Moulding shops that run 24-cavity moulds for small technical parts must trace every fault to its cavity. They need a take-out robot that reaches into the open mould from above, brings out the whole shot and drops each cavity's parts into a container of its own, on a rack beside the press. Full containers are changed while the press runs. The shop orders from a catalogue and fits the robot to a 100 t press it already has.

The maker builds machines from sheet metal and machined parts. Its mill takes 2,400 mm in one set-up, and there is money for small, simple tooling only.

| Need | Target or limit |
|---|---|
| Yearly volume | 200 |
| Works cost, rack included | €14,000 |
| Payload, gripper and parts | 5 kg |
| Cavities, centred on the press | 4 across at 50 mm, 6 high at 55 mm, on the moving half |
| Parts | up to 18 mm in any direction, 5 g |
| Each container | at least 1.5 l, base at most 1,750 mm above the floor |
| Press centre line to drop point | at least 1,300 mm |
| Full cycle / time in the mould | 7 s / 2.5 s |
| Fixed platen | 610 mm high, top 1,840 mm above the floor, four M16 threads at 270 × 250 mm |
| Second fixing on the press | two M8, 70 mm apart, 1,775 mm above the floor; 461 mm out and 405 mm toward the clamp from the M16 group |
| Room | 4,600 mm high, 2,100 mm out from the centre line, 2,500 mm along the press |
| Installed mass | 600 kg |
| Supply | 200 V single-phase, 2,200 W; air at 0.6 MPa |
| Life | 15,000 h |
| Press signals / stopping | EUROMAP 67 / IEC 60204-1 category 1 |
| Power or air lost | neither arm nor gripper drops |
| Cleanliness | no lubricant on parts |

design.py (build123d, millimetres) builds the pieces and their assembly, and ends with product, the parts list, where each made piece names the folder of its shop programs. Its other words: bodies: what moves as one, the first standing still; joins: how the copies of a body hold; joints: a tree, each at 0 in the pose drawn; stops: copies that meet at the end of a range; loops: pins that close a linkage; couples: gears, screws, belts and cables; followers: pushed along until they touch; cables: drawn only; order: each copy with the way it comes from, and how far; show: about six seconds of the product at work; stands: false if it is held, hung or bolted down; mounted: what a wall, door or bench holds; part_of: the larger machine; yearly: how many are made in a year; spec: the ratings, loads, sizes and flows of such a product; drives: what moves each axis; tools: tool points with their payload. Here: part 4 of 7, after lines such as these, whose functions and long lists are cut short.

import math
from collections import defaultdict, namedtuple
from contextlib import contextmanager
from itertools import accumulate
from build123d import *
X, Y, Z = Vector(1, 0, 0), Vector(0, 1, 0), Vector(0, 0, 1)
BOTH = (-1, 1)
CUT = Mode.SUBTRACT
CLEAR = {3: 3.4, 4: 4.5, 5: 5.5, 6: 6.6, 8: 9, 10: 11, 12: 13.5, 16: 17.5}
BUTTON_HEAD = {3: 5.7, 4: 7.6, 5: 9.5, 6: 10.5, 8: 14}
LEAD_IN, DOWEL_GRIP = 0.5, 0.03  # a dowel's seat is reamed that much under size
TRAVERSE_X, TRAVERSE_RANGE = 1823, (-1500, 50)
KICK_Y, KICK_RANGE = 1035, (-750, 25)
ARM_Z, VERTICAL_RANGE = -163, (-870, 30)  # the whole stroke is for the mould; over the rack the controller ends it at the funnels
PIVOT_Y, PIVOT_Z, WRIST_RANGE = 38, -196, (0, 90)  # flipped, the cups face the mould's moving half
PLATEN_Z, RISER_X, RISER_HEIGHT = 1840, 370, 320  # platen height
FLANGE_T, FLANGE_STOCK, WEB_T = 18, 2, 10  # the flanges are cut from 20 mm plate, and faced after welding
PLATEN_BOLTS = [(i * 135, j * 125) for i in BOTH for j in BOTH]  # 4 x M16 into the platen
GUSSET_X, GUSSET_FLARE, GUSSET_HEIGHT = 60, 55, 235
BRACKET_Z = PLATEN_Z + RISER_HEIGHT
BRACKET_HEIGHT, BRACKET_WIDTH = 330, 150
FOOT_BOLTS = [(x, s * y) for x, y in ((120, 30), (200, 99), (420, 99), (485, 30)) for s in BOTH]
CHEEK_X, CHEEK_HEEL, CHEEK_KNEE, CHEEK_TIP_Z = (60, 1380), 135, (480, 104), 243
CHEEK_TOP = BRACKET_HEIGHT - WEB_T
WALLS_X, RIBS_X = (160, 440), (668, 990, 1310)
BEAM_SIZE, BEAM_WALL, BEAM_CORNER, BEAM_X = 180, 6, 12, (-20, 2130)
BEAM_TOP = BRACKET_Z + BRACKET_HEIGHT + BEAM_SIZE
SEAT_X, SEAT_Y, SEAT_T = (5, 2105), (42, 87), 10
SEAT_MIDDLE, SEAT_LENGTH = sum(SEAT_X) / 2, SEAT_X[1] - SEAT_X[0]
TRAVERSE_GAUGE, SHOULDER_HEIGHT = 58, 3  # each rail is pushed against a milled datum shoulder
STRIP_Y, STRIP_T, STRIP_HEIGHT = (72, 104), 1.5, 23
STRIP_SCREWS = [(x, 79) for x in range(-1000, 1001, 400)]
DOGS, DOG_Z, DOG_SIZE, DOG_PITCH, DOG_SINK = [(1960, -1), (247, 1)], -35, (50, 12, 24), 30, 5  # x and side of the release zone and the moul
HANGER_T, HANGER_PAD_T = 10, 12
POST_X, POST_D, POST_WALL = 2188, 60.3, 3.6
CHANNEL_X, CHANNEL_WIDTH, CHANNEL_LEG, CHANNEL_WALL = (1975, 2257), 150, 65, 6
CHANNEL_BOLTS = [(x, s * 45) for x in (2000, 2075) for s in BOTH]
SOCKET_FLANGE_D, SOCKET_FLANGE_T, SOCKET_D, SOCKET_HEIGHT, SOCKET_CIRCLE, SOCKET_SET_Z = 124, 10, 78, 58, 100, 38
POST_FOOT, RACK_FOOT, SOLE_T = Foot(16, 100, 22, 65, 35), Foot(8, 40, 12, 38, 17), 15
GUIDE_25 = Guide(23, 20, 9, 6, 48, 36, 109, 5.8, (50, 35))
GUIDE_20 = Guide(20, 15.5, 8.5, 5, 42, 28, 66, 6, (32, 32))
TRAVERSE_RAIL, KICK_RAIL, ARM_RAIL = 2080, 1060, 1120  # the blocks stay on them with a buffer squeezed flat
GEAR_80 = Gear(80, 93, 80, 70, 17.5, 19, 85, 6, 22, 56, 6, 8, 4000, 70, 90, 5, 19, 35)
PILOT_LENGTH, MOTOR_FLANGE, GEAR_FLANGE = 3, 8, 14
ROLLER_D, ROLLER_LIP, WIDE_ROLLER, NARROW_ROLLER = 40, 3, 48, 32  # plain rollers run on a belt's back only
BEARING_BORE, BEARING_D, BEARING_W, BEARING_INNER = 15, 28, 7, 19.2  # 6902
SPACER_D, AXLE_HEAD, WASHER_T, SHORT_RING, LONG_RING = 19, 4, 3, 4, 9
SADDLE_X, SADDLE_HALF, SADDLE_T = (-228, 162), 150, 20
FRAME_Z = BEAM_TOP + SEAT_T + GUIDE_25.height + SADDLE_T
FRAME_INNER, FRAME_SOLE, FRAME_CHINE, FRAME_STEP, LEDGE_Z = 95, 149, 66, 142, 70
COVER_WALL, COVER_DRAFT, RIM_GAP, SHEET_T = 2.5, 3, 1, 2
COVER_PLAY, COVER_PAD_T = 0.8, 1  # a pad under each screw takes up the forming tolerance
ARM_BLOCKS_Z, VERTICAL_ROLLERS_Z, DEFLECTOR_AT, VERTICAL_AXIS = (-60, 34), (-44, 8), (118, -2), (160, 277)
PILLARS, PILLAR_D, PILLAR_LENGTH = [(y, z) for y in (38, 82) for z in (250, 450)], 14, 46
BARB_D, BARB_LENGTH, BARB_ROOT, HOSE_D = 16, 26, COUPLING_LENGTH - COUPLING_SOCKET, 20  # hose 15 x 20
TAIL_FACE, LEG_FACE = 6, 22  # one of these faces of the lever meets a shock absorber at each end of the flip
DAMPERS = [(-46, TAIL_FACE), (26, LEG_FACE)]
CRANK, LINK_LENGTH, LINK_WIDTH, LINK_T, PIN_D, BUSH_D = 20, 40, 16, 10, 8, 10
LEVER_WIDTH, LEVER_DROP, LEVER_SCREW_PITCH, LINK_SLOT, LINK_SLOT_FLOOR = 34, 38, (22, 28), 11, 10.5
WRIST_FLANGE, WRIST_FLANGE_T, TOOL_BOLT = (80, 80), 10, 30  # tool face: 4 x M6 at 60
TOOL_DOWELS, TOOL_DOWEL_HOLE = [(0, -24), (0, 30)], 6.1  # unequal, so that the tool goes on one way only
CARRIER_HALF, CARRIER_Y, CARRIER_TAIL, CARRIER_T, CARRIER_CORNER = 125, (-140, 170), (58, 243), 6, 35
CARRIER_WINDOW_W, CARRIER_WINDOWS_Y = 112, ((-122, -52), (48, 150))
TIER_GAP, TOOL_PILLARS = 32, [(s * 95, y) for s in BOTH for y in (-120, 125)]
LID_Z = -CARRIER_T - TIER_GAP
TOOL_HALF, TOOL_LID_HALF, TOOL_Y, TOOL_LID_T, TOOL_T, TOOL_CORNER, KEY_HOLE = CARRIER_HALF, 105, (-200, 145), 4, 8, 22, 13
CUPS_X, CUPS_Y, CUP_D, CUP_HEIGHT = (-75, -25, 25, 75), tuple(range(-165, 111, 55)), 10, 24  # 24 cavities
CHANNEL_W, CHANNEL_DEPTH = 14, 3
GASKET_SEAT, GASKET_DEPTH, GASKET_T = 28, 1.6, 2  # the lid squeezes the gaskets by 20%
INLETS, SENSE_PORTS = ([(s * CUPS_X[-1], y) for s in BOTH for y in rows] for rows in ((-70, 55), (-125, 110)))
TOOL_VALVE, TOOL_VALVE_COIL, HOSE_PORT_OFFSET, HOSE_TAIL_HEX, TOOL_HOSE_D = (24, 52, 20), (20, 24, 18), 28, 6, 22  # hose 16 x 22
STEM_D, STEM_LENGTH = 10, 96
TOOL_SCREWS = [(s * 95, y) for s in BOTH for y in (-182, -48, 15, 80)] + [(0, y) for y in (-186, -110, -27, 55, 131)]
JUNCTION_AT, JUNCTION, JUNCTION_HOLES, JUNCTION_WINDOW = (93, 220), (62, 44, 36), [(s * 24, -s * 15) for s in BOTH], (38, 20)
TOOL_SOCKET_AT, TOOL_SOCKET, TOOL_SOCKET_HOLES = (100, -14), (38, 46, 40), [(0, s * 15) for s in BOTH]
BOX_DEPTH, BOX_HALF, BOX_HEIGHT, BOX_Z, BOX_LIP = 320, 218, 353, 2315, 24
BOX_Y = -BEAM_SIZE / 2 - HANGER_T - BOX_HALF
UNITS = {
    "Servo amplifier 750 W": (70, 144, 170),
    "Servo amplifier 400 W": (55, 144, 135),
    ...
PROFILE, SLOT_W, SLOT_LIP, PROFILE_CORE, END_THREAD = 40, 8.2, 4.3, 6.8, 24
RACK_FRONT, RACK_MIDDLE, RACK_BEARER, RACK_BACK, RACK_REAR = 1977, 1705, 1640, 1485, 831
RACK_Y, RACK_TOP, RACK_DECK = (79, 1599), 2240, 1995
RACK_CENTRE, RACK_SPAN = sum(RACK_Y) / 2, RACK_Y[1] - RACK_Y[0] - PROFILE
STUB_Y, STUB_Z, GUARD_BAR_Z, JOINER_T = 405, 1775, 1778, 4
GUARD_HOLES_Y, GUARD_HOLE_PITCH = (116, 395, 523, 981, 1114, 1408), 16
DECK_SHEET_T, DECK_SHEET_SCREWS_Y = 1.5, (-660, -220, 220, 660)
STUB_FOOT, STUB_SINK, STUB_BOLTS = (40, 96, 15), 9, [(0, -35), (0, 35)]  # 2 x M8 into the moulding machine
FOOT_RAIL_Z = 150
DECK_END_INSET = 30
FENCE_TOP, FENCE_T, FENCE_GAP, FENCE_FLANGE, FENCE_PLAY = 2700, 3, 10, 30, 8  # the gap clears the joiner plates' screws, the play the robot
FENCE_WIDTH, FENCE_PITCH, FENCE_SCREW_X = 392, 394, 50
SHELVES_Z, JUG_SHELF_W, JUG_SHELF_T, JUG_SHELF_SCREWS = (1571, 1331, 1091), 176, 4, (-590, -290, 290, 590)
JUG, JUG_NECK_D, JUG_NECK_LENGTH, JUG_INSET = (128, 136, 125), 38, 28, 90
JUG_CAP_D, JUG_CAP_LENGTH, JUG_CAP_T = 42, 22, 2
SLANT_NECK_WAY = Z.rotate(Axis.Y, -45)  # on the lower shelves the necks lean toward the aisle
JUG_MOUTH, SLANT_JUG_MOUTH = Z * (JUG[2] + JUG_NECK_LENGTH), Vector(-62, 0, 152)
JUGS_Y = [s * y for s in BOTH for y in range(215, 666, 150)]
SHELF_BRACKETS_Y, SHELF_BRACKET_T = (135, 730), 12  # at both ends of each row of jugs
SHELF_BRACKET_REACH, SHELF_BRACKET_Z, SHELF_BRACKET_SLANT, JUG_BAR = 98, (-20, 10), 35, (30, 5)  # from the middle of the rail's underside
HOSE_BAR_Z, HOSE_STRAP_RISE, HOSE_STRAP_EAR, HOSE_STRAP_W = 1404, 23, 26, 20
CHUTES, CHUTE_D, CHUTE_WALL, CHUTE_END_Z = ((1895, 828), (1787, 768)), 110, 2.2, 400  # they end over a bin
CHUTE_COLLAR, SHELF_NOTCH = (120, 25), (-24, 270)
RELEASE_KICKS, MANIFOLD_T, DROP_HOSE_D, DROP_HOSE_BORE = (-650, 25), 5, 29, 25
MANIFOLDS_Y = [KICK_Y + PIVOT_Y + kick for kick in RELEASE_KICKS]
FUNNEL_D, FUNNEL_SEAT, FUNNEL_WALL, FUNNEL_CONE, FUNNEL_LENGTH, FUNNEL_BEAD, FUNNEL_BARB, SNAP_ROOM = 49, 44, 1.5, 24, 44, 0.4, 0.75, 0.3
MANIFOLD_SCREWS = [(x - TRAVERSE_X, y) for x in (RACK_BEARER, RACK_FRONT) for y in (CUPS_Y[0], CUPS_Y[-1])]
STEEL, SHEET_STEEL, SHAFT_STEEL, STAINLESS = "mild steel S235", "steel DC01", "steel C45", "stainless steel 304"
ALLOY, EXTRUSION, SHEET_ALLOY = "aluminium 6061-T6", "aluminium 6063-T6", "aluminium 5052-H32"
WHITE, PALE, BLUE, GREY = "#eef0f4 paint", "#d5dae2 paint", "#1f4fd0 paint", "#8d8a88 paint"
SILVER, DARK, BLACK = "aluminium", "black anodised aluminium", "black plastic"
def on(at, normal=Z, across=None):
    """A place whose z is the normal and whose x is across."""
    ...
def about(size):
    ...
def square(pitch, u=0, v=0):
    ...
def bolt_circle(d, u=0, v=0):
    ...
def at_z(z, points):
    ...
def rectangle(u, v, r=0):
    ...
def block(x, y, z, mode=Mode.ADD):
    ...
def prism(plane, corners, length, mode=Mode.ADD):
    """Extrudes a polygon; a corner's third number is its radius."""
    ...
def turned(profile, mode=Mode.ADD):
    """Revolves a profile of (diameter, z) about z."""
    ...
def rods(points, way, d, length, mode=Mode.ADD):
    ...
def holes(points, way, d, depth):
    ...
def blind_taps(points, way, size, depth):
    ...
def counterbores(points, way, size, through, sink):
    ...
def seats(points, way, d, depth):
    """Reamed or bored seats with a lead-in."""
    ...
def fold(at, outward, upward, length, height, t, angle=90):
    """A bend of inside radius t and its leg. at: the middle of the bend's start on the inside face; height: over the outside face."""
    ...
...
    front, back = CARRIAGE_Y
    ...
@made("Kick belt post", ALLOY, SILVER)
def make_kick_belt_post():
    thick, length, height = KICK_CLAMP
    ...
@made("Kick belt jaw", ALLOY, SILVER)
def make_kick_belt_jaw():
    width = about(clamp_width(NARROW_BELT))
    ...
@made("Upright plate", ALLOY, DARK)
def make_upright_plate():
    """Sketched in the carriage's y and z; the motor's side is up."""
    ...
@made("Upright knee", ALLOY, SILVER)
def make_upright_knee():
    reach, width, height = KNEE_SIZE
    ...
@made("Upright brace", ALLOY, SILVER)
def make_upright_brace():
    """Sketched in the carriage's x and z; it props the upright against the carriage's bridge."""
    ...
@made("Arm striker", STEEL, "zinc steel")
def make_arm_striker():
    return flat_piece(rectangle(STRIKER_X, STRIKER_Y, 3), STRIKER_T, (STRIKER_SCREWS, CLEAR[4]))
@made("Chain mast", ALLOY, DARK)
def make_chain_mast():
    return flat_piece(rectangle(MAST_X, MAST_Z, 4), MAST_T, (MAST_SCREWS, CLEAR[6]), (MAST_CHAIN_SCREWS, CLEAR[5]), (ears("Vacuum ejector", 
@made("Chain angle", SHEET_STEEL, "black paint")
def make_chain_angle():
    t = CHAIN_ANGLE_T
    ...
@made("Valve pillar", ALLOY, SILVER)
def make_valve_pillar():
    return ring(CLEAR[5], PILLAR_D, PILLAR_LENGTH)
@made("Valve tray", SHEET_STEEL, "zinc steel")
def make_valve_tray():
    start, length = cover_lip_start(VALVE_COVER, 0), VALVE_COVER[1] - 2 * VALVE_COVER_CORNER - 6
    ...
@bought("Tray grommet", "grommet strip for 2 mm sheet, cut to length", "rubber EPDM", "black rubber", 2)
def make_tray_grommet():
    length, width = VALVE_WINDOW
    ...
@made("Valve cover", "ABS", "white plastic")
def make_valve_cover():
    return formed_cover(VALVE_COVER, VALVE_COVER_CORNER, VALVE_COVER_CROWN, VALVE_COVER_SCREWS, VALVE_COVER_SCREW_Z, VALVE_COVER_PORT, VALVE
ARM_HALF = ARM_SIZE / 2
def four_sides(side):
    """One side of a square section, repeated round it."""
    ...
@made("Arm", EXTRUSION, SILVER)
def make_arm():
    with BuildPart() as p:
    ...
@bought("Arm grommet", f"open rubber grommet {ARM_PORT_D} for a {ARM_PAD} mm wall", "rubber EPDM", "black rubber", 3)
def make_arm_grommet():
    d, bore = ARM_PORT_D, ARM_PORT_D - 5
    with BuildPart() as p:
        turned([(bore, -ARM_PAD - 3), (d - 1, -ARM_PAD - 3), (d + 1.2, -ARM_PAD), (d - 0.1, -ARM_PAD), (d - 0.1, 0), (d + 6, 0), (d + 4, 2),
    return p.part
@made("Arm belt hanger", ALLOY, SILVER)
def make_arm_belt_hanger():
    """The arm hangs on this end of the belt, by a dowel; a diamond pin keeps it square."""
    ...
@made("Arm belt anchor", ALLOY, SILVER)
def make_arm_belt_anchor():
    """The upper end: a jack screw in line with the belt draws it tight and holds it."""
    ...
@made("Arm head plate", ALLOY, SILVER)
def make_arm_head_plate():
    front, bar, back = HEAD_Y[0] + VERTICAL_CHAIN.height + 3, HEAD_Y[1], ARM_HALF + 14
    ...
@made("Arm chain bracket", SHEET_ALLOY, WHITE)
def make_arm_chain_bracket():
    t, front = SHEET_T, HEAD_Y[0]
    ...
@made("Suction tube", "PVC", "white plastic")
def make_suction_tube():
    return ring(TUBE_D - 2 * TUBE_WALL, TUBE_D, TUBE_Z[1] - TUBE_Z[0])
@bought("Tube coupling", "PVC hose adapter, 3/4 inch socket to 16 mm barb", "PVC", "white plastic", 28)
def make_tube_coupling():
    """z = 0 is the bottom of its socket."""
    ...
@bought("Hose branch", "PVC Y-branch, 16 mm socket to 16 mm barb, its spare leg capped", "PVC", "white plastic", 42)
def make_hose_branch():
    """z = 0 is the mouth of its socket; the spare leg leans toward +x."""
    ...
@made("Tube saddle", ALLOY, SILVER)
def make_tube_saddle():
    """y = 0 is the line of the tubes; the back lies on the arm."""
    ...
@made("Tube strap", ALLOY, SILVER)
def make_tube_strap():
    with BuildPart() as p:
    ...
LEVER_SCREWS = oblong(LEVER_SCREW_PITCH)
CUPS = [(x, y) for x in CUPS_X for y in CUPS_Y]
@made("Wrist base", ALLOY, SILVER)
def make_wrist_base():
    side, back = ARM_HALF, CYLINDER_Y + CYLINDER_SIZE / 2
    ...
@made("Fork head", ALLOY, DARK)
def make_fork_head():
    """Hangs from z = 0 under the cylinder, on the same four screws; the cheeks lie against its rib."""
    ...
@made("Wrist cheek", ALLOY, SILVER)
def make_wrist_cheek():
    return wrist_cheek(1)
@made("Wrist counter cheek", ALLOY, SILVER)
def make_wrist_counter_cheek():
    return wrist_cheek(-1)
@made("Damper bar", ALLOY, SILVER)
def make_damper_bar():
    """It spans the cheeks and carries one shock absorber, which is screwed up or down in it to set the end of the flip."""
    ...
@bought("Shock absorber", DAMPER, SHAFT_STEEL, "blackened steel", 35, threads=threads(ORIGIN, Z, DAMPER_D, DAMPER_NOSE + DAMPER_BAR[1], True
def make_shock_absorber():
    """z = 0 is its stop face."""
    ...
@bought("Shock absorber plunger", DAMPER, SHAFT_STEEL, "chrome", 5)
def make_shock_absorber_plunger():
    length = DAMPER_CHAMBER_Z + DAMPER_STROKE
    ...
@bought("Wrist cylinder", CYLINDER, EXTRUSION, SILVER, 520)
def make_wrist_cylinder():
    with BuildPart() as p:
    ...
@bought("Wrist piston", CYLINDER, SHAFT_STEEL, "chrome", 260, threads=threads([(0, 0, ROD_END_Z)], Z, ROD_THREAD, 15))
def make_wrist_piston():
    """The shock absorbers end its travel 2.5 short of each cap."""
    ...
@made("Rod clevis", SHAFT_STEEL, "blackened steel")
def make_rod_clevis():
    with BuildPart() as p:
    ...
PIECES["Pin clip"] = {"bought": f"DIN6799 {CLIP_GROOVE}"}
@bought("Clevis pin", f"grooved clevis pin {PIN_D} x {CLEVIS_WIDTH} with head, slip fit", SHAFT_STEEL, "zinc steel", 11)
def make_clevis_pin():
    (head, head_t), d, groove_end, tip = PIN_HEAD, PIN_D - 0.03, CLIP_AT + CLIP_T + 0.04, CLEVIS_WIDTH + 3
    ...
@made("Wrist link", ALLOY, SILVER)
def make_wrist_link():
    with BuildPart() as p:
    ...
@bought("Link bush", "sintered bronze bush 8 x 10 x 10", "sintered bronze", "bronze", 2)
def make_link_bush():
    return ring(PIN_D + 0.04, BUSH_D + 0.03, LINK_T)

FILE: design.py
def lever_blank():
    """Its tail meets one shock absorber with the tool down, the side of its leg the other with the tool flipped."""
    tail, lobe, shoulder = DAMPERS[0][0] - 8, CRANK + 9, 14
    outline = [(-LEG_FACE, -LEVER_DROP), (LEG_FACE, -LEVER_DROP), (LEG_FACE, shoulder, 12), (4, shoulder, 10), (-16, lobe, 9), (-lobe, lobe, 9),
        (-lobe, TAIL_FACE, 7), (tail, TAIL_FACE, 1), (tail, -4, 4), (-LEG_FACE, -22, 15)]
    with BuildPart() as p:
        prism(Plane.XY, outline, LEVER_WIDTH)
        seats([(0, 0, LEVER_WIDTH)], -Z, BEARING_BORE, LEVER_WIDTH)
        seats([(-CRANK, CRANK, LEVER_WIDTH)], -Z, PIN_D - DOWEL_GRIP, LEVER_WIDTH)
        blind_taps([(y, -LEVER_DROP, LEVER_WIDTH / 2 + x) for x, y in LEVER_SCREWS], Y, 5, 14)
    return p.part


@made("Wrist lever", ALLOY, SILVER)
def make_wrist_lever():
    blank = lever_blank()
    with BuildPart() as p:
        add(blank)
        block(about(4 * CRANK), (LINK_SLOT_FLOOR, 2 * CRANK), [LEVER_WIDTH / 2 + z for z in about(LINK_SLOT)], CUT)
    return p.part


@made("Wrist flange", ALLOY, SILVER)
def make_wrist_flange():
    """The tool face is z = 0."""
    with BuildPart() as p:
        prism(Plane.XY, window((0, 0), WRIST_FLANGE, 6), WRIST_FLANGE_T)
        counterbores(at_z(0, LEVER_SCREWS), Z, 5, WRIST_FLANGE_T, 6)
        holes(at_z(0, square(2 * TOOL_BOLT)), Z, 6, WRIST_FLANGE_T)
        seats(at_z(0, TOOL_DOWELS), Z, 6 - DOWEL_GRIP, WRIST_FLANGE_T)
    return p.part


TOOL_UNITS = {"Tool junction box": (JUNCTION_AT, JUNCTION, JUNCTION_HOLES), "Tool socket": (TOOL_SOCKET_AT, TOOL_SOCKET, TOOL_SOCKET_HOLES)}
TOOL_UNIT_SCREWS = [(x + u, y + v) for (x, y), _, pattern in TOOL_UNITS.values() for u, v in pattern]


@made("Tool carrier", ALLOY, SILVER)
def make_tool_carrier():
    """The tool's upper tier: it is screwed to the wrist, and the cup plate hangs under it on four pillars."""
    (front, back), (tail_x, tail_y), side, r = CARRIER_Y, CARRIER_TAIL, CARRIER_HALF, CARRIER_CORNER
    with BuildPart() as p:
        prism(Plane.XY, [(-side, front, r), (side, front, r), (side, tail_y, 8), (tail_x, tail_y, 8), (tail_x, back, 15), (-side, back, r)], CARRIER_T)
        for y in CARRIER_WINDOWS_Y:
            prism(Plane.XY, rectangle(about(CARRIER_WINDOW_W), y, 12), CARRIER_T, CUT)
        prism(Plane.XY, window(JUNCTION_AT, JUNCTION_WINDOW, 4), CARRIER_T, CUT)
        holes(at_z(0, square(2 * TOOL_BOLT)), Z, CLEAR[6], CARRIER_T)
        holes(at_z(0, TOOL_DOWELS), Z, TOOL_DOWEL_HOLE, CARRIER_T)
        holes(at_z(0, TOOL_PILLARS), Z, CLEAR[5], CARRIER_T)
        holes([(x + math.copysign(HOSE_PORT_OFFSET, x), y, 0) for x, y in INLETS], Z, TOOL_HOSE_D + 4, CARRIER_T)
        holes(at_z(0, SENSE_PORTS), Z, STEM_D + 1, CARRIER_T)
        holes(at_z(0, TOOL_UNIT_SCREWS), Z, CLEAR[4], CARRIER_T)
    return p.part


@made("Tool pillar", ALLOY, SILVER)
def make_tool_pillar():
    return ring(CLEAR[5], PILLAR_D, TIER_GAP)


@made("Tool lid", ALLOY, SILVER)
def make_tool_lid():
    outline = rectangle(about(2 * TOOL_LID_HALF), TOOL_Y, TOOL_CORNER)
    return flat_piece(outline, TOOL_LID_T, (square(2 * TOOL_BOLT), KEY_HOLE), (TOOL_SCREWS, CLEAR[4]), (TOOL_PILLARS, CLEAR[5]), (INLETS, 12), (SENSE_PORTS, 5))


CIRCUITS = [Pos(0, y) * Rot(Z=angle) for y in CUPS_Y[1::3] for angle in (0, 180)]


def comb(plane, width, length, mode=Mode.ADD):
    """The way of one vacuum circuit: three rows of two cups, joined along the outer ones."""
    (inner, outer), pitch = CUPS_X[2:], CUPS_Y[1] - CUPS_Y[0]
    with BuildSketch(plane) as way:
        with Locations(*[((inner + outer) / 2, row * pitch) for row in (-1, 0, 1)]):
            SlotCenterToCenter(outer - inner, width)
        with Locations((outer, 0)):
            Rectangle(width, 2 * pitch)
        fillet([v for v in way.vertices() if abs(v.X - outer + width / 2) < 0.01], 3 + (GASKET_SEAT - width) / 2)
    extrude(way.sketch, length, dir=plane.z_dir, mode=mode)


@made("Tool gasket", "rubber NBR", "black rubber")
def make_tool_gasket():
    """Drawn at its free thickness."""
    with BuildPart() as p:
        comb(Plane.XY, GASKET_SEAT - 1, GASKET_T)
        comb(Plane.XY, CHANNEL_W + 4, GASKET_T, CUT)
    return p.part


@made("Tool plate", ALLOY, SILVER)
def make_tool_plate():
    """Four vacuum circuits of six cups each, milled into its back, each with a step for its gasket."""
    with BuildPart() as p:
        prism(Plane.XY, rectangle(about(2 * TOOL_HALF), TOOL_Y, TOOL_CORNER), TOOL_T)
        for circuit in CIRCUITS:
            for width, depth in ((GASKET_SEAT, GASKET_DEPTH), (CHANNEL_W, CHANNEL_DEPTH)):
                comb(Plane(circuit).offset(TOOL_T - depth), width, depth, CUT)
        holes(at_z(0, CUPS + TOOL_PILLARS), Z, 5, TOOL_T)
        holes(at_z(0, TOOL_SCREWS), Z, 4, TOOL_T)
        holes(at_z(0, square(2 * TOOL_BOLT)), Z, KEY_HOLE, TOOL_T)  # the carrier's screws go in through them
    return p.part


@bought("Suction cup", f"bellows suction cup {CUP_D} with M5 stem", "silicone", "#d8dadc plastic", 4, threads=threads(ORIGIN, -Z, 5, 5, True))
def make_suction_cup():
    with BuildPart() as p:
        turned([(2.5, -5), (5, -5), (5, 0), (8, 0), (8, 12), (6, 14), (CUP_D, 17), (6, 20), (CUP_D, CUP_HEIGHT), (CUP_D - 1.5, CUP_HEIGHT), (2.5, 20)])
    return p.part


HOSE_PORT, COIL_END = (0, HOSE_PORT_OFFSET, TOOL_VALVE[2]), (HOSE_PORT_OFFSET - TOOL_VALVE[1]) / 2 - TOOL_VALVE_COIL[1]


@bought("Vacuum valve", "3/2 solenoid vacuum valve 24 V 2 W, 3 mm orifice, M12x1 swivel stem with sealing ring", ALLOY, SILVER, 70,
    threads=threads(ORIGIN, -Z, 12, TOOL_LID_T, True, 1) + threads([HOSE_PORT], -Z, 12, 6, pitch=1))
def make_vacuum_valve():
    """Hose and tube stay pumped down behind it, 0.63 l; it opens them to the 0.015 l of its six cups, or vents the cups. Drawn open"""
    height, orifice = TOOL_VALVE[2], 3
    with BuildPart() as p:
        prism(Plane.XY, window((0, HOSE_PORT_OFFSET / 2), TOOL_VALVE, 3), height)
        prism(Plane.XY.offset(height), window((0, COIL_END + TOOL_VALVE_COIL[1] / 2), TOOL_VALVE_COIL, 0), -TOOL_VALVE_COIL[2])
        rods(ORIGIN, -Z, 12, TOOL_LID_T)
        holes([HOSE_PORT], -Z, 12, 6)
        holes([HOSE_PORT], -Z, 8, height - 4)
        holes([(0, 0, -TOOL_LID_T)], Z, 8, height - 2)
        holes([(0, 0, height / 2)], Y, orifice, HOSE_PORT_OFFSET)
    return p.part


@bought("Hose tail", "swivel hose tail M12x1 with sealing ring, 16 mm barb", ALLOY, "chrome", 14, threads=threads(ORIGIN, -Z, 12, TOOL_LID_T, True, 1))
def make_hose_tail():
    tip = HOSE_TAIL_HEX + BARB_LENGTH
    with BuildPart() as p:
        rods(ORIGIN, Z, BARB_D, tip)
        hexagon(22, HOSE_TAIL_HEX)
        rods(ORIGIN, -Z, 12, TOOL_LID_T)
        holes([(0, 0, tip)], -Z, 9, tip + TOOL_LID_T)
    return p.part


@bought("Vacuum switch", "vacuum switch 24 V, long M5 stem with sealing ring, setting knob, side lead", "brass C360", "chrome", 28,
    threads=threads(ORIGIN, -Z, 5, TOOL_LID_T, True))
def make_vacuum_switch():
    """Its knob stands above the carrier."""
    knob = STEM_LENGTH - 14
    with BuildPart() as p:
        turned([(0, -TOOL_LID_T), (5, -TOOL_LID_T), (5, 0), (STEM_D, 0), (STEM_D, knob), (15, knob), (15, STEM_LENGTH - 2), (11, STEM_LENGTH), (0, STEM_LENGTH)])
        hexagon(14, 14, 6 - LID_Z)
        holes([(0, 0, -TOOL_LID_T)], Z, 2.5, 12)
    return p.part


bought("Tool junction box", "junction box 24 V for four switches and four valves, sockets in its underside", "PA6", BLACK, 90,
    threads=threads(at_z(0, JUNCTION_HOLES), Z, 4, 10))
bought("Tool socket", "12-pole socket in a surface housing, for changing the tool", "PA6", "#e4e4e8 plastic", 60, threads=threads(at_z(0, TOOL_SOCKET_HOLES), Z, 4, 10))


def make_tool_unit(name):
    _, size, pattern = TOOL_UNITS[name]
    with BuildPart() as p:
        prism(Plane.XY, window((0, 0), size, 4), size[2])
        fillet(p.edges().group_by(Axis.Z)[-1], 3)
        holes(at_z(0, pattern), Z, 4, 10)
    return p.part


# ---------------------------------------------------------------- rack

HALF_PROFILE = PROFILE / 2
SHELF_RAILS_Z = [z - JUG_SHELF_T - HALF_PROFILE for z in SHELVES_Z]
CORNER_HOLES = [(0, 0), (PROFILE, 0), (2 * PROFILE, 0), (0, PROFILE), (0, 2 * PROFILE)]
TEE_HOLES = [(0, 0), (PROFILE, 0), (2 * PROFILE, 0), (0, PROFILE), (0, -PROFILE)]
CROSS_RAIL = RACK_FRONT - RACK_REAR - PROFILE
LEG_RAILS_Z = (*SHELF_RAILS_Z, FOOT_RAIL_Z)
POST_HOLES = [(z - RACK_FOOT.lift, Y) for z in LEG_RAILS_Z]
CROSS_RAIL_HOLES = [(x - RACK_REAR - HALF_PROFILE, way) for x, way in ((RACK_MIDDLE, Y), (RACK_BEARER, X))]


def profile_outline():
    slot = [(HALF_PROFILE, SLOT_W / 2), (HALF_PROFILE - SLOT_LIP, SLOT_W / 2), (HALF_PROFILE - SLOT_LIP, 10), (11.5, 10), (7.3, 5.5)]
    return four_sides([(HALF_PROFILE, 1.5 - HALF_PROFILE), *[(x, -y) for x, y in slot], *reversed(slot), (HALF_PROFILE, HALF_PROFILE - 1.5)])


def rack_profile(length, cross_holes=(), tapped_ends=0):
    """Along z from 0. Cross holes, as (height, direction), are for the screws that go into the next profile's tapped core."""
    with BuildPart() as p:
        prism(Plane.XY, profile_outline(), length)
        holes(ORIGIN + at_z(0, square(30)), Z, PROFILE_CORE, length)
        for z, way in cross_holes:
            holes([Z * z - way * HALF_PROFILE], way, SLOT_W - 0.1, PROFILE)
        for z, way in ((0, Z), (length, -Z))[:tapped_ends]:
            holes([(0, 0, z)], way, 8, END_THREAD)
    return p.part


@made("Rack front post", EXTRUSION, SILVER)
def make_rack_front_post():
    return rack_profile(RACK_TOP + HALF_PROFILE - RACK_FOOT.lift, POST_HOLES, tapped_ends=1)


@made("Rack back post", EXTRUSION, SILVER)
def make_rack_back_post():
    return rack_profile(RACK_DECK - HALF_PROFILE - RACK_FOOT.lift, POST_HOLES, tapped_ends=2)


@made("Rack upright", EXTRUSION, SILVER)
def make_rack_upright():
    return rack_profile(RACK_TOP - RACK_DECK + PROFILE)


@made("Rack cross rail", EXTRUSION, SILVER)
def make_rack_cross_rail():
    return rack_profile(CROSS_RAIL, CROSS_RAIL_HOLES)


@made("Rack long rail", EXTRUSION, SILVER)
def make_rack_long_rail():
    return rack_profile(RACK_SPAN, tapped_ends=2)


STUB_LENGTH = RACK_DECK - HALF_PROFILE - STUB_Z - STUB_FOOT[2]

@made("Rack stub", EXTRUSION, SILVER)
def make_rack_stub():
    return rack_profile(STUB_LENGTH, tapped_ends=2)


@made("Stub foot", ALLOY, SILVER)
def make_stub_foot():
    """Ties the rack to the moulding machine, so that it can neither tip nor shift from under the tool."""
    t = STUB_FOOT[2]
    with BuildPart() as p:
        prism(Plane.XY, window((0, 0), STUB_FOOT, 4), t)
        holes(ORIGIN + at_z(0, STUB_BOLTS), Z, CLEAR[8], t)
        holes(ORIGIN, Z, BUTTON_HEAD[8] + 1, STUB_SINK)
    return p.part


@made("Corner plate", ALLOY, SILVER)
def make_corner_plate():
    edge, far = HALF_PROFILE - 1, 2.5 * PROFILE - 1
    return flat_piece([(-edge, -edge, 3), (far, -edge, 3), (far, edge, 3), (edge, far, 3), (-edge, far, 3)], JOINER_T, (CORNER_HOLES, CLEAR[6]))


@made("Tee plate", ALLOY, SILVER)
def make_tee_plate():
    edge, wide, far = HALF_PROFILE - 1, 1.5 * PROFILE - 1, 2.5 * PROFILE - 1
    return flat_piece([(-edge, -wide, 3), (edge, -wide, 3), (far, -edge, 3), (far, edge, 3), (edge, wide, 3), (-edge, wide, 3)], JOINER_T, (TEE_HOLES, CLEAR[6]))


@bought("Slot nut", "hammer nut M6 for slot 8", STEEL, "zinc steel", 4, threads=threads([(0, 0, 2)], -Z, 6, 6))
def make_slot_nut():
    with BuildPart() as p:
        prism(Plane.XY.offset(-4), window((0, 0), (18, 8), 2), 4)
        rods(ORIGIN, Z, 7.9, 2)
        holes([(0, 0, 2)], -Z, 6, 6)
    return p.part


LONG_NUTS = {2: "Double slot nut", 3: "Triple slot nut"}


def long_nut_holes(count):
    return [(0, PROFILE * (k - (count - 1) / 2), 2) for k in range(count)]


def make_long_nut(count):
    """It takes the screws of one leg of a corner or tee plate"""
    along = about(PROFILE * count - 16)
    with BuildPart() as p:
        block(about(16), along, (-4, 0))
        block(about(7.9), along, (0, 2))
        holes(long_nut_holes(count), -Z, 6, 6)
    return p.part


for nut_count, nut_name in LONG_NUTS.items():
    bought(nut_name, f"slide-in nut {nut_count} x M6 for slot 8", STEEL, "zinc steel", 23 * nut_count - 10, threads=threads(long_nut_holes(nut_count), -Z, 6, 6))


@bought("Profile cap", "end cap 40 x 40", "PA6", BLACK, 6)
def make_profile_cap():
    with BuildPart() as p:
        prism(Plane.XY, window((0, 0), (PROFILE, PROFILE), 3), 4)
        rods(ORIGIN, -Z, PROFILE_CORE + 0.08, 10)
    return p.part


BUTTON_BOX_SCREWS = ears("Button box")


@made("Jug shelf", SHEET_ALLOY, SILVER)
def make_jug_shelf():
    """x = 0 is the middle of its rail; the chutes pass through the notch between its two rows of jugs."""
    edge, (notch, gap), end = HALF_PROFILE - JUG_SHELF_W, SHELF_NOTCH, RACK_SPAN / 2 - 2
    side = [(HALF_PROFILE + 6, end, 4), (edge, end, 4), (edge, gap / 2, 4), (notch, gap / 2, 20)]
    outline = side + [(x, -y, r) for x, y, r in reversed(side)]
    return flat_piece(outline, JUG_SHELF_T, ([(0, y) for y in JUG_SHELF_SCREWS], CLEAR[6]), (BUTTON_BOX_SCREWS, 4))


BRACKET_TIP = on((-SHELF_BRACKET_REACH, sum(SHELF_BRACKET_Z) / 2, SHELF_BRACKET_T / 2), -X.rotate(Axis.Z, SHELF_BRACKET_SLANT), Z)


def shelf_bracket_outline():
    (low, high), heel = SHELF_BRACKET_Z, -HALF_PROFILE - 3
    lean = (high - low) / 2 * math.tan(math.radians(SHELF_BRACKET_SLANT))
    return [(12, low, 3), (12, 0), (heel, 0, 2), (heel, high, 2), (-SHELF_BRACKET_REACH - lean, high, 1), (lean - SHELF_BRACKET_REACH, low, 1)]


@made("Shelf bracket", ALLOY, PALE)
def make_shelf_bracket():
    """Its tail is screwed under a shelf's rail; its slanted tip carries the jug bar."""
    with BuildPart() as p:
        prism(Plane.XY, shelf_bracket_outline(), SHELF_BRACKET_T)
        holes([(0, 0, SHELF_BRACKET_T / 2)], -Y, CLEAR[6], -SHELF_BRACKET_Z[0])
        blind_taps([BRACKET_TIP.position], -BRACKET_TIP.z_axis.direction, 5, 13)
    return p.part


JUG_BAR_PITCH = SHELF_BRACKETS_Y[1] - SHELF_BRACKETS_Y[0]
JUG_BAR_SCREWS = [(x, 0) for x in about(JUG_BAR_PITCH)]


@made("Jug bar", ALLOY, SILVER)
def make_jug_bar():
    """Runs over a row of slanted jugs, and keeps their hoses from lifting them off the shelf."""
    width, t = JUG_BAR
    return flat_piece(window((0, 0), (JUG_BAR_PITCH + SHELF_BRACKET_T + 4, width), 0), t, (JUG_BAR_SCREWS, CLEAR[5]))


BAR_OUTLINE, BAR_SCREWS = window((0, 0), (RACK_SPAN + 2 * PROFILE, PROFILE), 0), [(y - RACK_CENTRE, 0) for y in RACK_Y]
HOSE_STRAP_SCREWS = [(y + HOSE_STRAP_EAR, 0) for y in JUGS_Y]


@made("Guard bar", ALLOY, SILVER)
def make_guard_bar():
    spare = [(y - RACK_CENTRE, z) for y in GUARD_HOLES_Y for z in about(GUARD_HOLE_PITCH)]
    return flat_piece(BAR_OUTLINE, JOINER_T, (BAR_SCREWS + spare, CLEAR[6]))


@made("Hose bar", ALLOY, SILVER)
def make_hose_bar():
    """Runs down the aisle; the longest drop hoses are strapped to it."""
    return flat_piece(BAR_OUTLINE, JOINER_T, (BAR_SCREWS, CLEAR[6]), (HOSE_STRAP_SCREWS, 4))


@bought("Hose strap", f"stand-off strap for a {DROP_HOSE_D} mm hose, with one screw ear", "PA6", "#b9c0c8 plastic", 9)
def make_hose_strap():
    """Its ear lies on z = 0; the hose runs along y."""
    centre = [(0, -HOSE_STRAP_W / 2, HOSE_STRAP_RISE)]
    with BuildPart() as p:
        rods(centre, Y, DROP_HOSE_D + 5, HOSE_STRAP_W)
        block(about(12), about(HOSE_STRAP_W), (0, HOSE_STRAP_RISE))
        block((0, HOSE_STRAP_EAR + 7), about(HOSE_STRAP_W), (0, JOINER_T))
        holes(centre, Y, DROP_HOSE_D + 0.4, HOSE_STRAP_W)
        holes([(HOSE_STRAP_EAR, 0, 0)], Z, CLEAR[4], JOINER_T)
    return p.part


CHUTE_PLATE_Y = (MANIFOLDS_Y[0] + TOOL_Y[1] + 2, MANIFOLDS_Y[1] + TOOL_Y[0] - 2)
CHUTE_PLATE_SCREWS = [(x, y - s * 35) for x in (RACK_BEARER, RACK_FRONT) for s, y in zip(BOTH, CHUTE_PLATE_Y)]
CHUTE_SEAT_Z = RACK_DECK + HALF_PROFILE + MANIFOLD_T


@made("Chute plate", SHEET_ALLOY, SILVER)
def make_chute_plate():
    """Closes the deck between the manifolds; the two chutes hang in it by their collars."""
    outline = rectangle((RACK_BEARER - HALF_PROFILE, RACK_FRONT + HALF_PROFILE), CHUTE_PLATE_Y, 8)
    return flat_piece(outline, MANIFOLD_T, (CHUTES, CHUTE_D + 1), (CHUTE_PLATE_SCREWS, CLEAR[6]))


@made("Chute", "PVC", "#e6e6df plastic")
def make_chute():
    """Takes stray parts and rejects from the deck down between the jugs."""
    return ring(CHUTE_D - 2 * CHUTE_WALL, CHUTE_D, CHUTE_SEAT_Z + CHUTE_COLLAR[1] - CHUTE_END_Z)


@bought("Chute collar", f"PVC collar for {CHUTE_D} mm pipe, for solvent cement", "PVC", "#e6e6df plastic", 62)
def make_chute_collar():
    return ring(CHUTE_D + 0.2, *CHUTE_COLLAR)


DECK_ENDS = ((RACK_Y[0] + HALF_PROFILE + 1, MANIFOLDS_Y[0] + TOOL_Y[0] - 2), (MANIFOLDS_Y[1] + TOOL_Y[1] + 2, RACK_Y[1] - HALF_PROFILE - 1))
DECK_END_SCREWS = [[(x, y) for x in (RACK_BEARER, RACK_FRONT) for y in (low + DECK_END_INSET, high - DECK_END_INSET)] for low, high in DECK_ENDS]


def deck_end(k):
    """Closes the deck between a manifold and the rack's end."""
    outline = rectangle((RACK_BEARER - HALF_PROFILE, RACK_FRONT + HALF_PROFILE - 2), DECK_ENDS[k], 3)
    return flat_piece(outline, MANIFOLD_T, (DECK_END_SCREWS[k], CLEAR[6]))


@made("Near deck end", SHEET_ALLOY, SILVER)
def make_near_deck_end():
    return deck_end(0)


@made("Far deck end", SHEET_ALLOY, SILVER)
def make_far_deck_end():
    return deck_end(1)


# Fence: heights are from the underside of the deck's rails
FENCE_FOOT = RACK_DECK - HALF_PROFILE
FENCE_HEIGHT, FENCE_RAIL = FENCE_TOP - FENCE_FOOT, RACK_TOP - FENCE_FOOT
FENCE_UNDER_BEAM = BEAM_TOP - BEAM_SIZE - FENCE_PLAY - FENCE_FOOT
FENCE_UNDER_CHANNEL = FENCE_UNDER_BEAM - CHANNEL_LEG
FENCE_FRONT_Y = [RACK_CENTRE + k * FENCE_PITCH for k in (-1.5, -0.5, 0.5, 1.5)]
FENCE_END_X = [RACK_FRONT + HALF_PROFILE + 4 - FENCE_WIDTH / 2 - k * FENCE_PITCH for k in range(3)]
FENCE_SCREWS = [(0, HALF_PROFILE), (-FENCE_SCREW_X, FENCE_RAIL), (FENCE_SCREW_X, FENCE_RAIL)]
NEAR_FENCE_SCREWS = [(x, z) for x in FENCE_END_X for z in (HALF_PROFILE, FENCE_RAIL)]


def fence_flange(side):
    fold((side * (FENCE_WIDTH / 2 - 2 * FENCE_T), FENCE_HEIGHT / 2, FENCE_T), side * X, Z, FENCE_HEIGHT, FENCE_FLANGE, FENCE_T)


@made("Fence panel", SHEET_ALLOY, SILVER)
def make_fence_panel():
    """Keeps hands away from the tool; its bent edges stiffen it above the top rail."""
    with BuildPart() as p:
        block(about(FENCE_WIDTH - 4 * FENCE_T), (0, FENCE_HEIGHT), (0, FENCE_T))
        for s in BOTH:
            fence_flange(s)
        holes(at_z(0, FENCE_SCREWS), Z, CLEAR[6], FENCE_T)
    return p.part


@made("Fence corner", SHEET_ALLOY, SILVER)
def make_fence_corner():
    """The front panel beside the traverse beam, notched for the beam and the post's channel."""
    left, right = -FENCE_WIDTH / 2, FENCE_WIDTH / 2 - 2 * FENCE_T
    channel, strip = (y + FENCE_PLAY - FENCE_FRONT_Y[0] for y in (CHANNEL_WIDTH / 2, STRIP_Y[1]))
    outline = [(left, 0), (right, 0), (right, FENCE_HEIGHT), (strip, FENCE_HEIGHT), (strip, FENCE_UNDER_BEAM), (channel, FENCE_UNDER_BEAM),
        (channel, FENCE_UNDER_CHANNEL), (left, FENCE_UNDER_CHANNEL)]
    with BuildPart() as p:
        prism(Plane.XY, outline, FENCE_T)
        fence_flange(1)
        holes(at_z(0, FENCE_SCREWS), Z, CLEAR[6], FENCE_T)
    return p.part


@made("Near fence", SHEET_ALLOY, SILVER)
def make_near_fence():
    """Fills the rack's end up to the bracket and the traverse beam."""
    rear, front = FENCE_END_X[-1] - FENCE_WIDTH / 2, FENCE_END_X[0] + FENCE_WIDTH / 2
    bracket, channel = CHEEK_X[1] + 8 + FENCE_PLAY, CHANNEL_X[0] - FENCE_PLAY
    low, high = (BRACKET_Z + CHEEK_TOP - rib_height(x) - 4 - FENCE_PLAY - FENCE_FOOT for x in (rear, CHEEK_X[1]))
    outline = [(rear, 0), (front, 0), (front, FENCE_UNDER_CHANNEL), (channel, FENCE_UNDER_CHANNEL), (channel, FENCE_UNDER_BEAM),
        (bracket, FENCE_UNDER_BEAM), (bracket, high), (rear, low)]
    return flat_piece(outline, FENCE_T, (NEAR_FENCE_SCREWS, CLEAR[6]))


@made("Fence spacer", ALLOY, SILVER)
def make_fence_spacer():
    return ring(CLEAR[6], 18, FENCE_GAP)


DECK_SHEET_SCREWS = [(RACK_REAR, y) for y in DECK_SHEET_SCREWS_Y]
DECK_SHEET_SIDE_SCREWS = [(x, y - RACK_CENTRE) for x in (RACK_REAR + 300, RACK_BEARER - 60) for y in RACK_Y]


@made("Deck sheet", SHEET_ALLOY, "black paint")
def make_deck_sheet():
    """Covers the deck behind the manifolds; its corners are notched for the uprights."""
    rear, notch, front, half = RACK_REAR - HALF_PROFILE, RACK_REAR + HALF_PROFILE + 1, RACK_BEARER - HALF_PROFILE - 1, RACK_SPAN / 2 - 1
    side = [(front, half + PROFILE, 3), (notch, half + PROFILE, 3), (notch, half), (rear, half, 3)]
    outline = side + [(c[0], -c[1], *c[2:]) for c in reversed(side)]
    return flat_piece(outline, DECK_SHEET_T, (DECK_SHEET_SCREWS + DECK_SHEET_SIDE_SCREWS, CLEAR[6]))


@made("Drop manifold", SHEET_ALLOY, SILVER)
def make_drop_manifold():
    """One funnel for each cup of the tool."""
    outline = rectangle((RACK_BEARER - HALF_PROFILE - TRAVERSE_X, RACK_FRONT + HALF_PROFILE - TRAVERSE_X), TOOL_Y, 8)
    return flat_piece(outline, MANIFOLD_T, (CUPS, FUNNEL_SEAT), (MANIFOLD_SCREWS, CLEAR[6]))


def funnel_profiles():
    """Outside and bore of a funnel, from its rim down; z = 0 is the manifold's top."""
    seat, wall, spigot, knee = FUNNEL_SEAT - 0.2, 2 * FUNNEL_WALL, DROP_HOSE_BORE, -MANIFOLD_T - 2
    bead, barb, barb_z = FUNNEL_SEAT + 2 * FUNNEL_BEAD, spigot + 2 * FUNNEL_BARB, 8 - FUNNEL_LENGTH
    catch = -MANIFOLD_T - SNAP_ROOM
    outside = [(FUNNEL_D, FUNNEL_WALL + 0.3), (FUNNEL_D, 0.3), (seat, 0), (seat, catch), (bead, catch), (bead, catch - 0.5), (seat - 1, knee),
        (spigot, -FUNNEL_CONE), (spigot, barb_z), (barb, barb_z), (barb, barb_z - 0.5), (spigot - 0.6, -FUNNEL_LENGTH)]
    bore = [(FUNNEL_SEAT, FUNNEL_WALL), (seat - wall, 0), (seat - wall - 0.6, knee + 1), (spigot - wall + 0.2, 0.5 - FUNNEL_CONE), (spigot - wall - 0.2, -FUNNEL_LENGTH)]
    return outside, bore


@made("Drop funnel", "PP", "white plastic")
def make_drop_funnel():
    """Its bead snaps under the manifold; the hose is pushed over its barb."""
    outside, bore = funnel_profiles()
    with BuildPart() as p:
        turned(outside + bore[::-1])
    return p.part


def jug(mouth, way):
    """The neck runs along the way, out to its mouth."""
    root = (mouth.Z - JUG[2] + 20) / way.Z
    with BuildPart() as p:
        for wall, mode in ((0, Mode.ADD), (1, CUT)):
            with BuildPart(mode=mode) as body:
                block(about(JUG[0] - 2 * wall), about(JUG[1] - 2 * wall), (wall, JUG[2] - wall))
                fillet(body.edges().filter_by(Axis.Z), 22 - wall)
                chamfer(body.edges().group_by(Axis.Z)[-1], 14)
                rods([mouth], -way, JUG_NECK_D - 4 * wall, root)
    return p.part


JUG_NECKS = {"Jug": (JUG_MOUTH, Z), "Slant jug": (SLANT_JUG_MOUTH, SLANT_NECK_WAY)}
for jug_name, neck in zip(JUG_NECKS, ("upright", "slanted")):
    mouth, way = JUG_NECKS[jug_name]
    bought(jug_name, f"square jug, 2 litres, with {neck} {JUG_NECK_D} mm screw neck", "HDPE", "#dfe3e6 plastic", 85,
        threads=threads([mouth], -way, JUG_NECK_D, 12, True, 3))


@bought("Jug cap", f"screw cap {JUG_NECK_D} mm with a hose opening", "PP", "white plastic", 7, threads=threads(ORIGIN, -Z, JUG_NECK_D, 12, pitch=3))
def make_jug_cap():
    """z = 0 lies on the jug's mouth; the hose slides in and out of it."""
    opening, rim = DROP_HOSE_D + 1, JUG_CAP_T - JUG_CAP_LENGTH
    with BuildPart() as p:
        turned([(opening, 0), (JUG_NECK_D, 0), (JUG_NECK_D, rim), (JUG_CAP_D, rim), (JUG_CAP_D, JUG_CAP_T), (opening, JUG_CAP_T)])
    return p.part


def make_button_box():
    depth = UNITS["Button box"][2]
    case = make_unit("Button box")
    with BuildPart() as p:
        add(case)
        rods([(25, y, depth / 2) for y in (0, 100)], X, 24, 10)
        rods([(25, 50, depth / 2)], X, 36, 24)
    return p.part


# ---------------------------------------------------------------- putting together

PLACES, BODIES = defaultdict(list), defaultdict(list)
JOINS, JOINTS, COUPLES, LOOPS, STOPS, FOLLOWERS, STEPS = [], [], [], [], [], [], [[]]
STANDARDS = {"Cap screw": "ISO4762 M", "Button screw": "ISO7380 M", "Set screw": "ISO4026 M", "Dowel": "ISO2338 "}
CAP, BUTTON, SET, DOWEL = STANDARDS


def place(piece, body, where):
    PLACES[piece].append(where)
    BODIES[body].append(f"{piece}-{len(PLACES[piece])}")
    return BODIES[body][-1]


def step(names, way, travel=120, then=None, **more):
    """then is a second move, where one is not enough to get clear."""
    way_in = {"path": [list(way * travel), list(then)]} if then else {"from": list(way), "travel": travel}
    STEPS[-1].append({"put": list(names), **way_in, **more})


def fit(piece, body, where, way, travel=120, **more):
    """Puts one copy in its place; it comes from that way."""
    name = place(piece, body, where)
    step([name], way, travel, **more)
    return name


def fit_all(piece, body, places, way, travel=120, **more):
    names = [place(piece, body, where) for where in places]
    step(names, way, travel, **more)
    return names


def normal(where):
    return where.z_axis.direction

def fasten(kind, size, length, body, frame, points, out, travel=0, **more):
    """Screws or dowels at points of the frame; out points toward their heads."""
    piece = f"{kind} {'' if kind == DOWEL else 'M'}{size}x{length}"
    PIECES.setdefault(piece, {"bought": f"{STANDARDS[kind]}{size}x{length}"})
    places = [frame * on(p, out) for p in points]
    return fit_all(piece, body, places, normal(places[0]), travel or length + 40, **more)


def join(how, first, *others):
    JOINS.extend([first, other, how] for other in others)


def joint(name, kind, parent, child, at, axis, **more):
    JOINTS.append({"name": name, "type": kind, "on": parent, "moves": child, "at": list(at), "axis": list(axis), **more})


@contextmanager
def group(name, way, travel=300):
    """What is fitted inside is built on the bench and then put on as one."""
    STEPS.append([])
    yield
    steps = STEPS.pop()
    STEPS[-1].append({"group": name, "steps": steps})
    step([f"@{name}"], way, travel)


def fit_bearing(inner_body, outer_body, where, way, housing):
    rings = [place("Bearing inner ring", inner_body, where), place("Bearing outer ring", outer_body, where)]
    step(rings, way, 40)
    join("press", rings[1], housing)


def fit_axle_screw(body, where):
    fit("Axle washer", body, where, normal(where), 30)
    fasten(CAP, 8, 16, body, where, [(0, 0, WASHER_T)], Z)


def fit_roller(name, piece, body, face, width, ring_length, plate_t):
    """A roller on its two bearings, standing out of a plate's face."""
    kind, out = "Wide" if width == WIDE_ROLLER else "Narrow", normal(face)
    near, far = face * Pos(Z=ring_length), face * Pos(Z=ring_length + width)
    with group(name, out, 100):
        wheel = fit(piece, name, near, out)
        if piece == "Toothed idler":
            join("glue", wheel, fit("Idler flange", name, near, -out), fit("Idler flange", name, far * Pos(Z=-ROLLER_LIP), out))
        fit_bearing(body, name, near, -out, wheel)
        fit(f"{kind} spacer", body, near * Pos(Z=BEARING_W), out)
        fit_bearing(body, name, far * Pos(Z=-BEARING_W), out, wheel)
        fit(f"{kind} axle", body, far * Rot(X=180), out)
        fit("Short ring" if ring_length == SHORT_RING else "Long ring", body, face, -out)
    fit_axle_screw(body, face * Pos(Z=-plate_t) * Rot(X=180))
    joint(name, "hinge", body, name, (near * Pos(Z=width / 2)).position, out)
    return wheel


def fit_drive(axis, body, face, gear, ratio, plate_t, pulley_length):
    """Reducer, servo and pulley; face is the reducer's flange, with z toward the pulley."""
    wheel, rotor, out = f"{axis.lower()} pulley", f"{axis.lower()} rotor", normal(face)
    flange, end = face * Pos(Z=-gear.length), face * Pos(Z=gear.collar + pulley_length)
    gearing = [place(f"{axis} reducer", body, face), place(f"{axis} reducer output", wheel, face), place(f"{axis} reducer input", rotor, face)]
    step(gearing, -out)
    fasten(CAP, gear.screw, {8: 16, 12: 20, 15: 25}[plate_t], body, face, at_z(plate_t, bolt_circle(gear.circle)), Z)
    servo = [place(f"{axis} motor", body, flange), place(f"{axis} rotor", rotor, flange)]
    step(servo, -out)
    join("clamp", gearing[2], servo[1])
    fasten(CAP, gear.motor_screw, 16, body, flange, at_z(-MOTOR_FLANGE, bolt_circle(gear.motor_circle)), -Z, 150)
    fit(f"{axis} pulley", wheel, face * Pos(Z=gear.collar), out)
    fit("Large pulley flange" if gear is GEAR_80 else "Small pulley flange", wheel, end, out)
    fasten(BUTTON, gear.centre, 20 if gear is GEAR_80 else 25, wheel, end, [(0, 0, WASHER_T)], Z)
    joint(wheel, "hinge", body, wheel, face.position, out)
    joint(rotor, "hinge", body, rotor, flange.position, out)
    COUPLES.append({"follows": rotor, "drive": wheel, "ratio": ratio, "between": [gearing[2], gearing[1]], "unit": True})


def thread_belt(axis, run, bight, rollers):
    """Threads an open belt through its omega drive; run and bight are (body, place)."""
    parts = [place(f"{axis} belt", *run), place(f"{axis} belt bight", *bight)]
    STEPS[-1].append({"put": parts, "in_place": "threaded"})
    name = axis.lower()
    # The pulley's teeth drive the belt, and the rollers idle on its back; the couples lead through a roller
    for k, wheel in enumerate(rollers, 1):
        COUPLES.append({"follows": f"{name} roller {k}", "drive": name, "between": [wheel, parts[0]], "friction": True})
    COUPLES.append({"follows": f"{name} pulley", "drive": f"{name} roller 1", "between": [f"{axis} pulley-1", rollers[0]], "belt": parts[1], "crossed": True})


def fit_unit(name, body, where, travel=120):
    fit(name, body, where, normal(where), travel)
    fasten(CAP, 4, 8, body, where, at_z(3, ears(name)), Z, travel)


def fit_dog(body, where):
    fit("Zone dog", body, where, normal(where))
    fasten(CAP, 4, 25, body, where, at_z(DOG_SIZE[2] - DOG_SINK, DOG_SCREWS), Z)


def clinch(sheet, size, body, frame, points, out):
    """Presses nuts into a sheet; out points toward their bodies."""
    # The sheet flows into a groove of the shank, which is drawn plain
    places = [frame * on(p, out) for p in points]
    join("press", sheet, *fit_all(f"Clinch nut M{size}", body, places, normal(places[0]), 10))


def clinch_lip(sheet, body, frame, size, side, y, z):
    """The nut and the pad for one of a cover's screws."""
    at, out = cover_screw(size, side, y, z)
    clinch(sheet, 4, body, frame, [at - out * (COVER_WALL + COVER_PLAY + SHEET_T)], -out)
    pad = frame * on(at - out * (COVER_WALL + COVER_PLAY), out)
    join("glue", fit("Cover pad", body, pad, normal(pad), 10), sheet)


def fit_cover(piece, body, where, size, spots, z, thicker=0):
    """thicker is how much the wall comes off the forming tool over its size."""
    fit(piece, body, where, normal(where), 250)
    for side, y in spots:
        at, out = cover_screw(size, side, y, z)
        fasten(BUTTON, 4, 8, body, where, [at + out * thicker], out, 20)


def fit_earth_stud(sheet, where):
    """where is on the sheet's outside, with z pointing in; the paint is masked under the nut."""
    join("press", sheet, fit("Earth stud", "base", where, -normal(where), 20))
    fit("Earth nut", "base", where * Pos(Z=SHEET_T), normal(where), 20)


def chain_lay(chain, travel=0):
    """Each link's eye (along, across) and heading, with the moving end shifted by travel."""
    r = chain.radius

    def on_track(u, bend):
        turn = min(max(u - bend, 0) / r, math.pi)
        return min(u, bend) + r * math.sin(turn) - max(u - bend - math.pi * r, 0), r - r * math.cos(turn)

    bend = (chain.links * chain.pitch - math.pi * r + chain.reach + travel) / 2
    for _ in range(6):
        u, pins = 0, [(0, 0)]
        for _ in range(chain.links):
            u += chain.pitch
            for _ in range(4):
                u += chain.pitch - math.dist(on_track(u, bend), pins[-1])
            pins.append(on_track(u, bend))
        bend += (chain.reach + travel - pins[-1][0]) / 2
    return [(*a, math.degrees(math.atan2(abs(b[1] - a[1]), b[0] - a[0]))) for a, b in zip(pins, pins[1:])]


def chain_turns(chain, travel):
    now, then = chain_lay(chain, travel), chain_lay(chain)
    return {f"{chain.name.lower()} pin {k}": round(now[k][2] - now[k - 1][2] - then[k][2] + then[k - 1][2], 3) for k in range(chain.resting, chain.links - 2)}


def fit_chain(chain, frame, fixed_body, moving_body):
    """Clips a chain together from its fixed end on, and gives each link's body and place."""
    lay, axis, last = chain_lay(chain), -frame.y_axis.direction, chain.links - 1
    bodies = [fixed_body if k < chain.resting else moving_body if k == last else f"{chain.name.lower()} {k}" for k in range(chain.links)]
    places = [frame * Pos(x, 0, z) * Rot(Y=-heading) for x, z, heading in lay]
    before = None
    for k, (body, where) in enumerate(zip(bodies, places)):
        link = place(f"{chain.name} {'fixed end' if k == 0 else 'moving end' if k == last else 'link'}", body, where)
        STEPS[-1].append({"put": [link], "in_place": "opened"})  # its cheeks spring over the last link's pins
        if k == last:
            LOOPS.append({"between": [bodies[k - 1], body], "at": list(where.position), "axis": list(axis)})
        elif k >= chain.resting:
            bent = lay[k][2] - lay[k - 1][2]
            joint(f"{chain.name.lower()} pin {k}", "hinge", bodies[k - 1], body, where.position, axis, range=[-bent - 1, chain_bend(chain) - bent], limp=True)
        elif before:
            join("linked", link, before)  # pinned like the others, but it never leaves the beam
        before = link
    return list(zip(bodies, places))


RISER = Pos(RISER_X, 0, PLATEN_Z)
BRACKET = Pos(0, 0, BRACKET_Z)
BEAM = Pos(0, 0, BEAM_TOP)
BOX = Pos(0, BOX_Y, BOX_Z)
FRAME = Pos(TRAVERSE_X, 0, FRAME_Z)
CARRIAGE = FRAME * Pos(0, KICK_Y, 0)

ARM = CARRIAGE * Pos(0, 0, ARM_Z)
WRIST = ARM * Pos(0, PIVOT_Y, PIVOT_Z)
TOOL = WRIST * Pos(0, 0, -LEVER_DROP - WRIST_FLANGE_T)
BEAM_SIDE = -BEAM_SIZE / 2

joint("traverse", "slide", "base", "frame", (FRAME * Pos(0, 0, -SADDLE_T - GUIDE_25.height / 2)).position, X, range=list(TRAVERSE_RANGE))
joint("kick", "slide", "frame", "carriage", (CARRIAGE * Pos(0, 0, LEDGE_Z + GUIDE_20.height / 2)).position, Y, range=list(KICK_RANGE))
joint("vertical", "slide", "carriage", "arm", (CARRIAGE * Pos(ARM_HALF + GUIDE_20.height / 2, 0, sum(ARM_BLOCKS_Z) / 2)).position, Z,
    range=list(VERTICAL_RANGE), after={"traverse": TRAVERSE_RANGE[0]})
joint("wrist", "hinge", "arm", "tool", WRIST.position, X, range=list(WRIST_RANGE))

# Riser: MAG fillet welds
foot = fit("Riser foot", "base", RISER, Z)
column = fit("Riser column", "base", RISER * Pos(Z=FLANGE_T), Z)
join("weld", column, foot)
for i, j in square(2):
    gusset = fit("Riser gusset", "base", RISER * on((i * GUSSET_X - j * WEB_T / 2, -j * BEAM_SIDE, FLANGE_T), j * X, j * Y), j * Y)
    join("weld", gusset, column, foot)
head = fit("Riser head", "base", BRACKET * Pos(Z=-FLANGE_T), Z)
knee = fit("Riser knee", "base", RISER * on((BEAM_SIDE, WEB_T / 2, RISER_HEIGHT - FLANGE_T), -Y, -X), -X, 200)
join("weld", head, column)
join("weld", knee, column, head)
fasten(CAP, 16, 45, "base", RISER, at_z(FLANGE_T, PLATEN_BOLTS), Z)
PIECES["Cap screw M16x45"]["hosted"] = True

# Bracket and traverse beam: one MAG weldment, its rail seats milled and tapped in line afterwards
SIDES = [BEAM * Pos(SEAT_MIDDLE, 0, 0) * Rot(Z=angle) for angle in (180, 0)]
with group("beam weldment", Z):
    foot = fit("Bracket foot", "base", BRACKET, Z)
    cheeks = [fit("Bracket cheek", "base", BRACKET * on((0, y, 0), -Y, X), Z) for y in (WEB_T - BRACKET_WIDTH / 2, BRACKET_WIDTH / 2)]
    for piece, x in zip(("Bracket wall", "Bracket wall", "Inner rib", "Middle rib", "Outer rib"), WALLS_X + RIBS_X):
        join("weld", fit(piece, "base", BRACKET * on((x - WEB_T, 0, CHEEK_TOP), X, Y), Z, BRACKET_HEIGHT), *cheeks)
    top = fit("Bracket top", "base", BRACKET * Pos(Z=CHEEK_TOP), Z)
    beam = fit("Traverse beam", "base", BEAM, Z)
    join("weld", fit("Hanger pad", "base", BEAM * on((0, BEAM_SIDE + BEAM_WALL + HANGER_PAD_T, 0), -Y, X), -X), beam)
    join("weld", foot, *cheeks)
    join("weld", top, *cheeks)
    join("weld", beam, top, fit("Beam end plate", "base", BEAM * on((BEAM_X[0], 0, BEAM_SIDE), -X, Y), -X), *fit_all("Rail seat", "base", SIDES, Z))
fasten(CAP, 12, 35, "base", BRACKET, at_z(FLANGE_T, FOOT_BOLTS[:2]), Z, then=(-120, 0, 0))
fasten(CAP, 12, 35, "base", BRACKET, at_z(FLANGE_T, FOOT_BOLTS[2:]), Z)

# Post
UNDER_CHANNEL = BEAM * Pos(Z=-BEAM_SIZE - CHANNEL_WALL)
fit("Post channel", "base", BEAM * Pos(Z=-BEAM_SIZE) * Rot(X=180), -Z)
fasten(CAP, 6, 12, "base", UNDER_CHANNEL, at_z(0, CHANNEL_BOLTS), -Z)
ON_SOLE = Pos(POST_X, 0, POST_FOOT.lift + SOLE_T)
with group("post", X):
    fit("Post", "base", ON_SOLE * Pos(Z=SOCKET_FLANGE_T), Z)
    for socket in (ON_SOLE, UNDER_CHANNEL * Pos(POST_X, 0, 0) * Rot(Y=180)):
        fit("Post socket", "base", socket, -normal(socket))
        fasten(SET, 8, 10, "base", socket, [(0, POST_D / 2 + 10, SOCKET_SET_Z)], Y)
    fit("Post sole", "base", ON_SOLE * Pos(Z=-SOLE_T), -Z)
    fasten(CAP, 6, 20, "base", ON_SOLE, at_z(SOCKET_FLANGE_T, bolt_circle(SOCKET_CIRCLE)), Z)
    fit("Post foot", "base", Pos(POST_X, 0, 0), -Z)
for s in BOTH:
    fasten(CAP, 6, 16, "base", UNDER_CHANNEL, [(x, y, -SOCKET_FLANGE_T) for x, y in bolt_circle(SOCKET_CIRCLE, POST_X) if y * s > 0], -Z, 120, then=s * Y * 200)

# Traverse guides, shelf and fittings
for side in SIDES:
    fit("Grease strip", "base", side * Pos(Z=SEAT_T), Z)
    fasten(BUTTON, 4, 8, "base", side, at_z(SEAT_T + STRIP_T, STRIP_SCREWS), Z)
    fit("Traverse rail", "base", side * Pos(0, TRAVERSE_GAUGE, SEAT_T), Z)
    fasten(CAP, 6, 20, "base", side, [(x, TRAVERSE_GAUGE, SEAT_T + GUIDE_25.rail_h - GUIDE_25.sink) for x in rail_holes(TRAVERSE_RAIL)], Z)
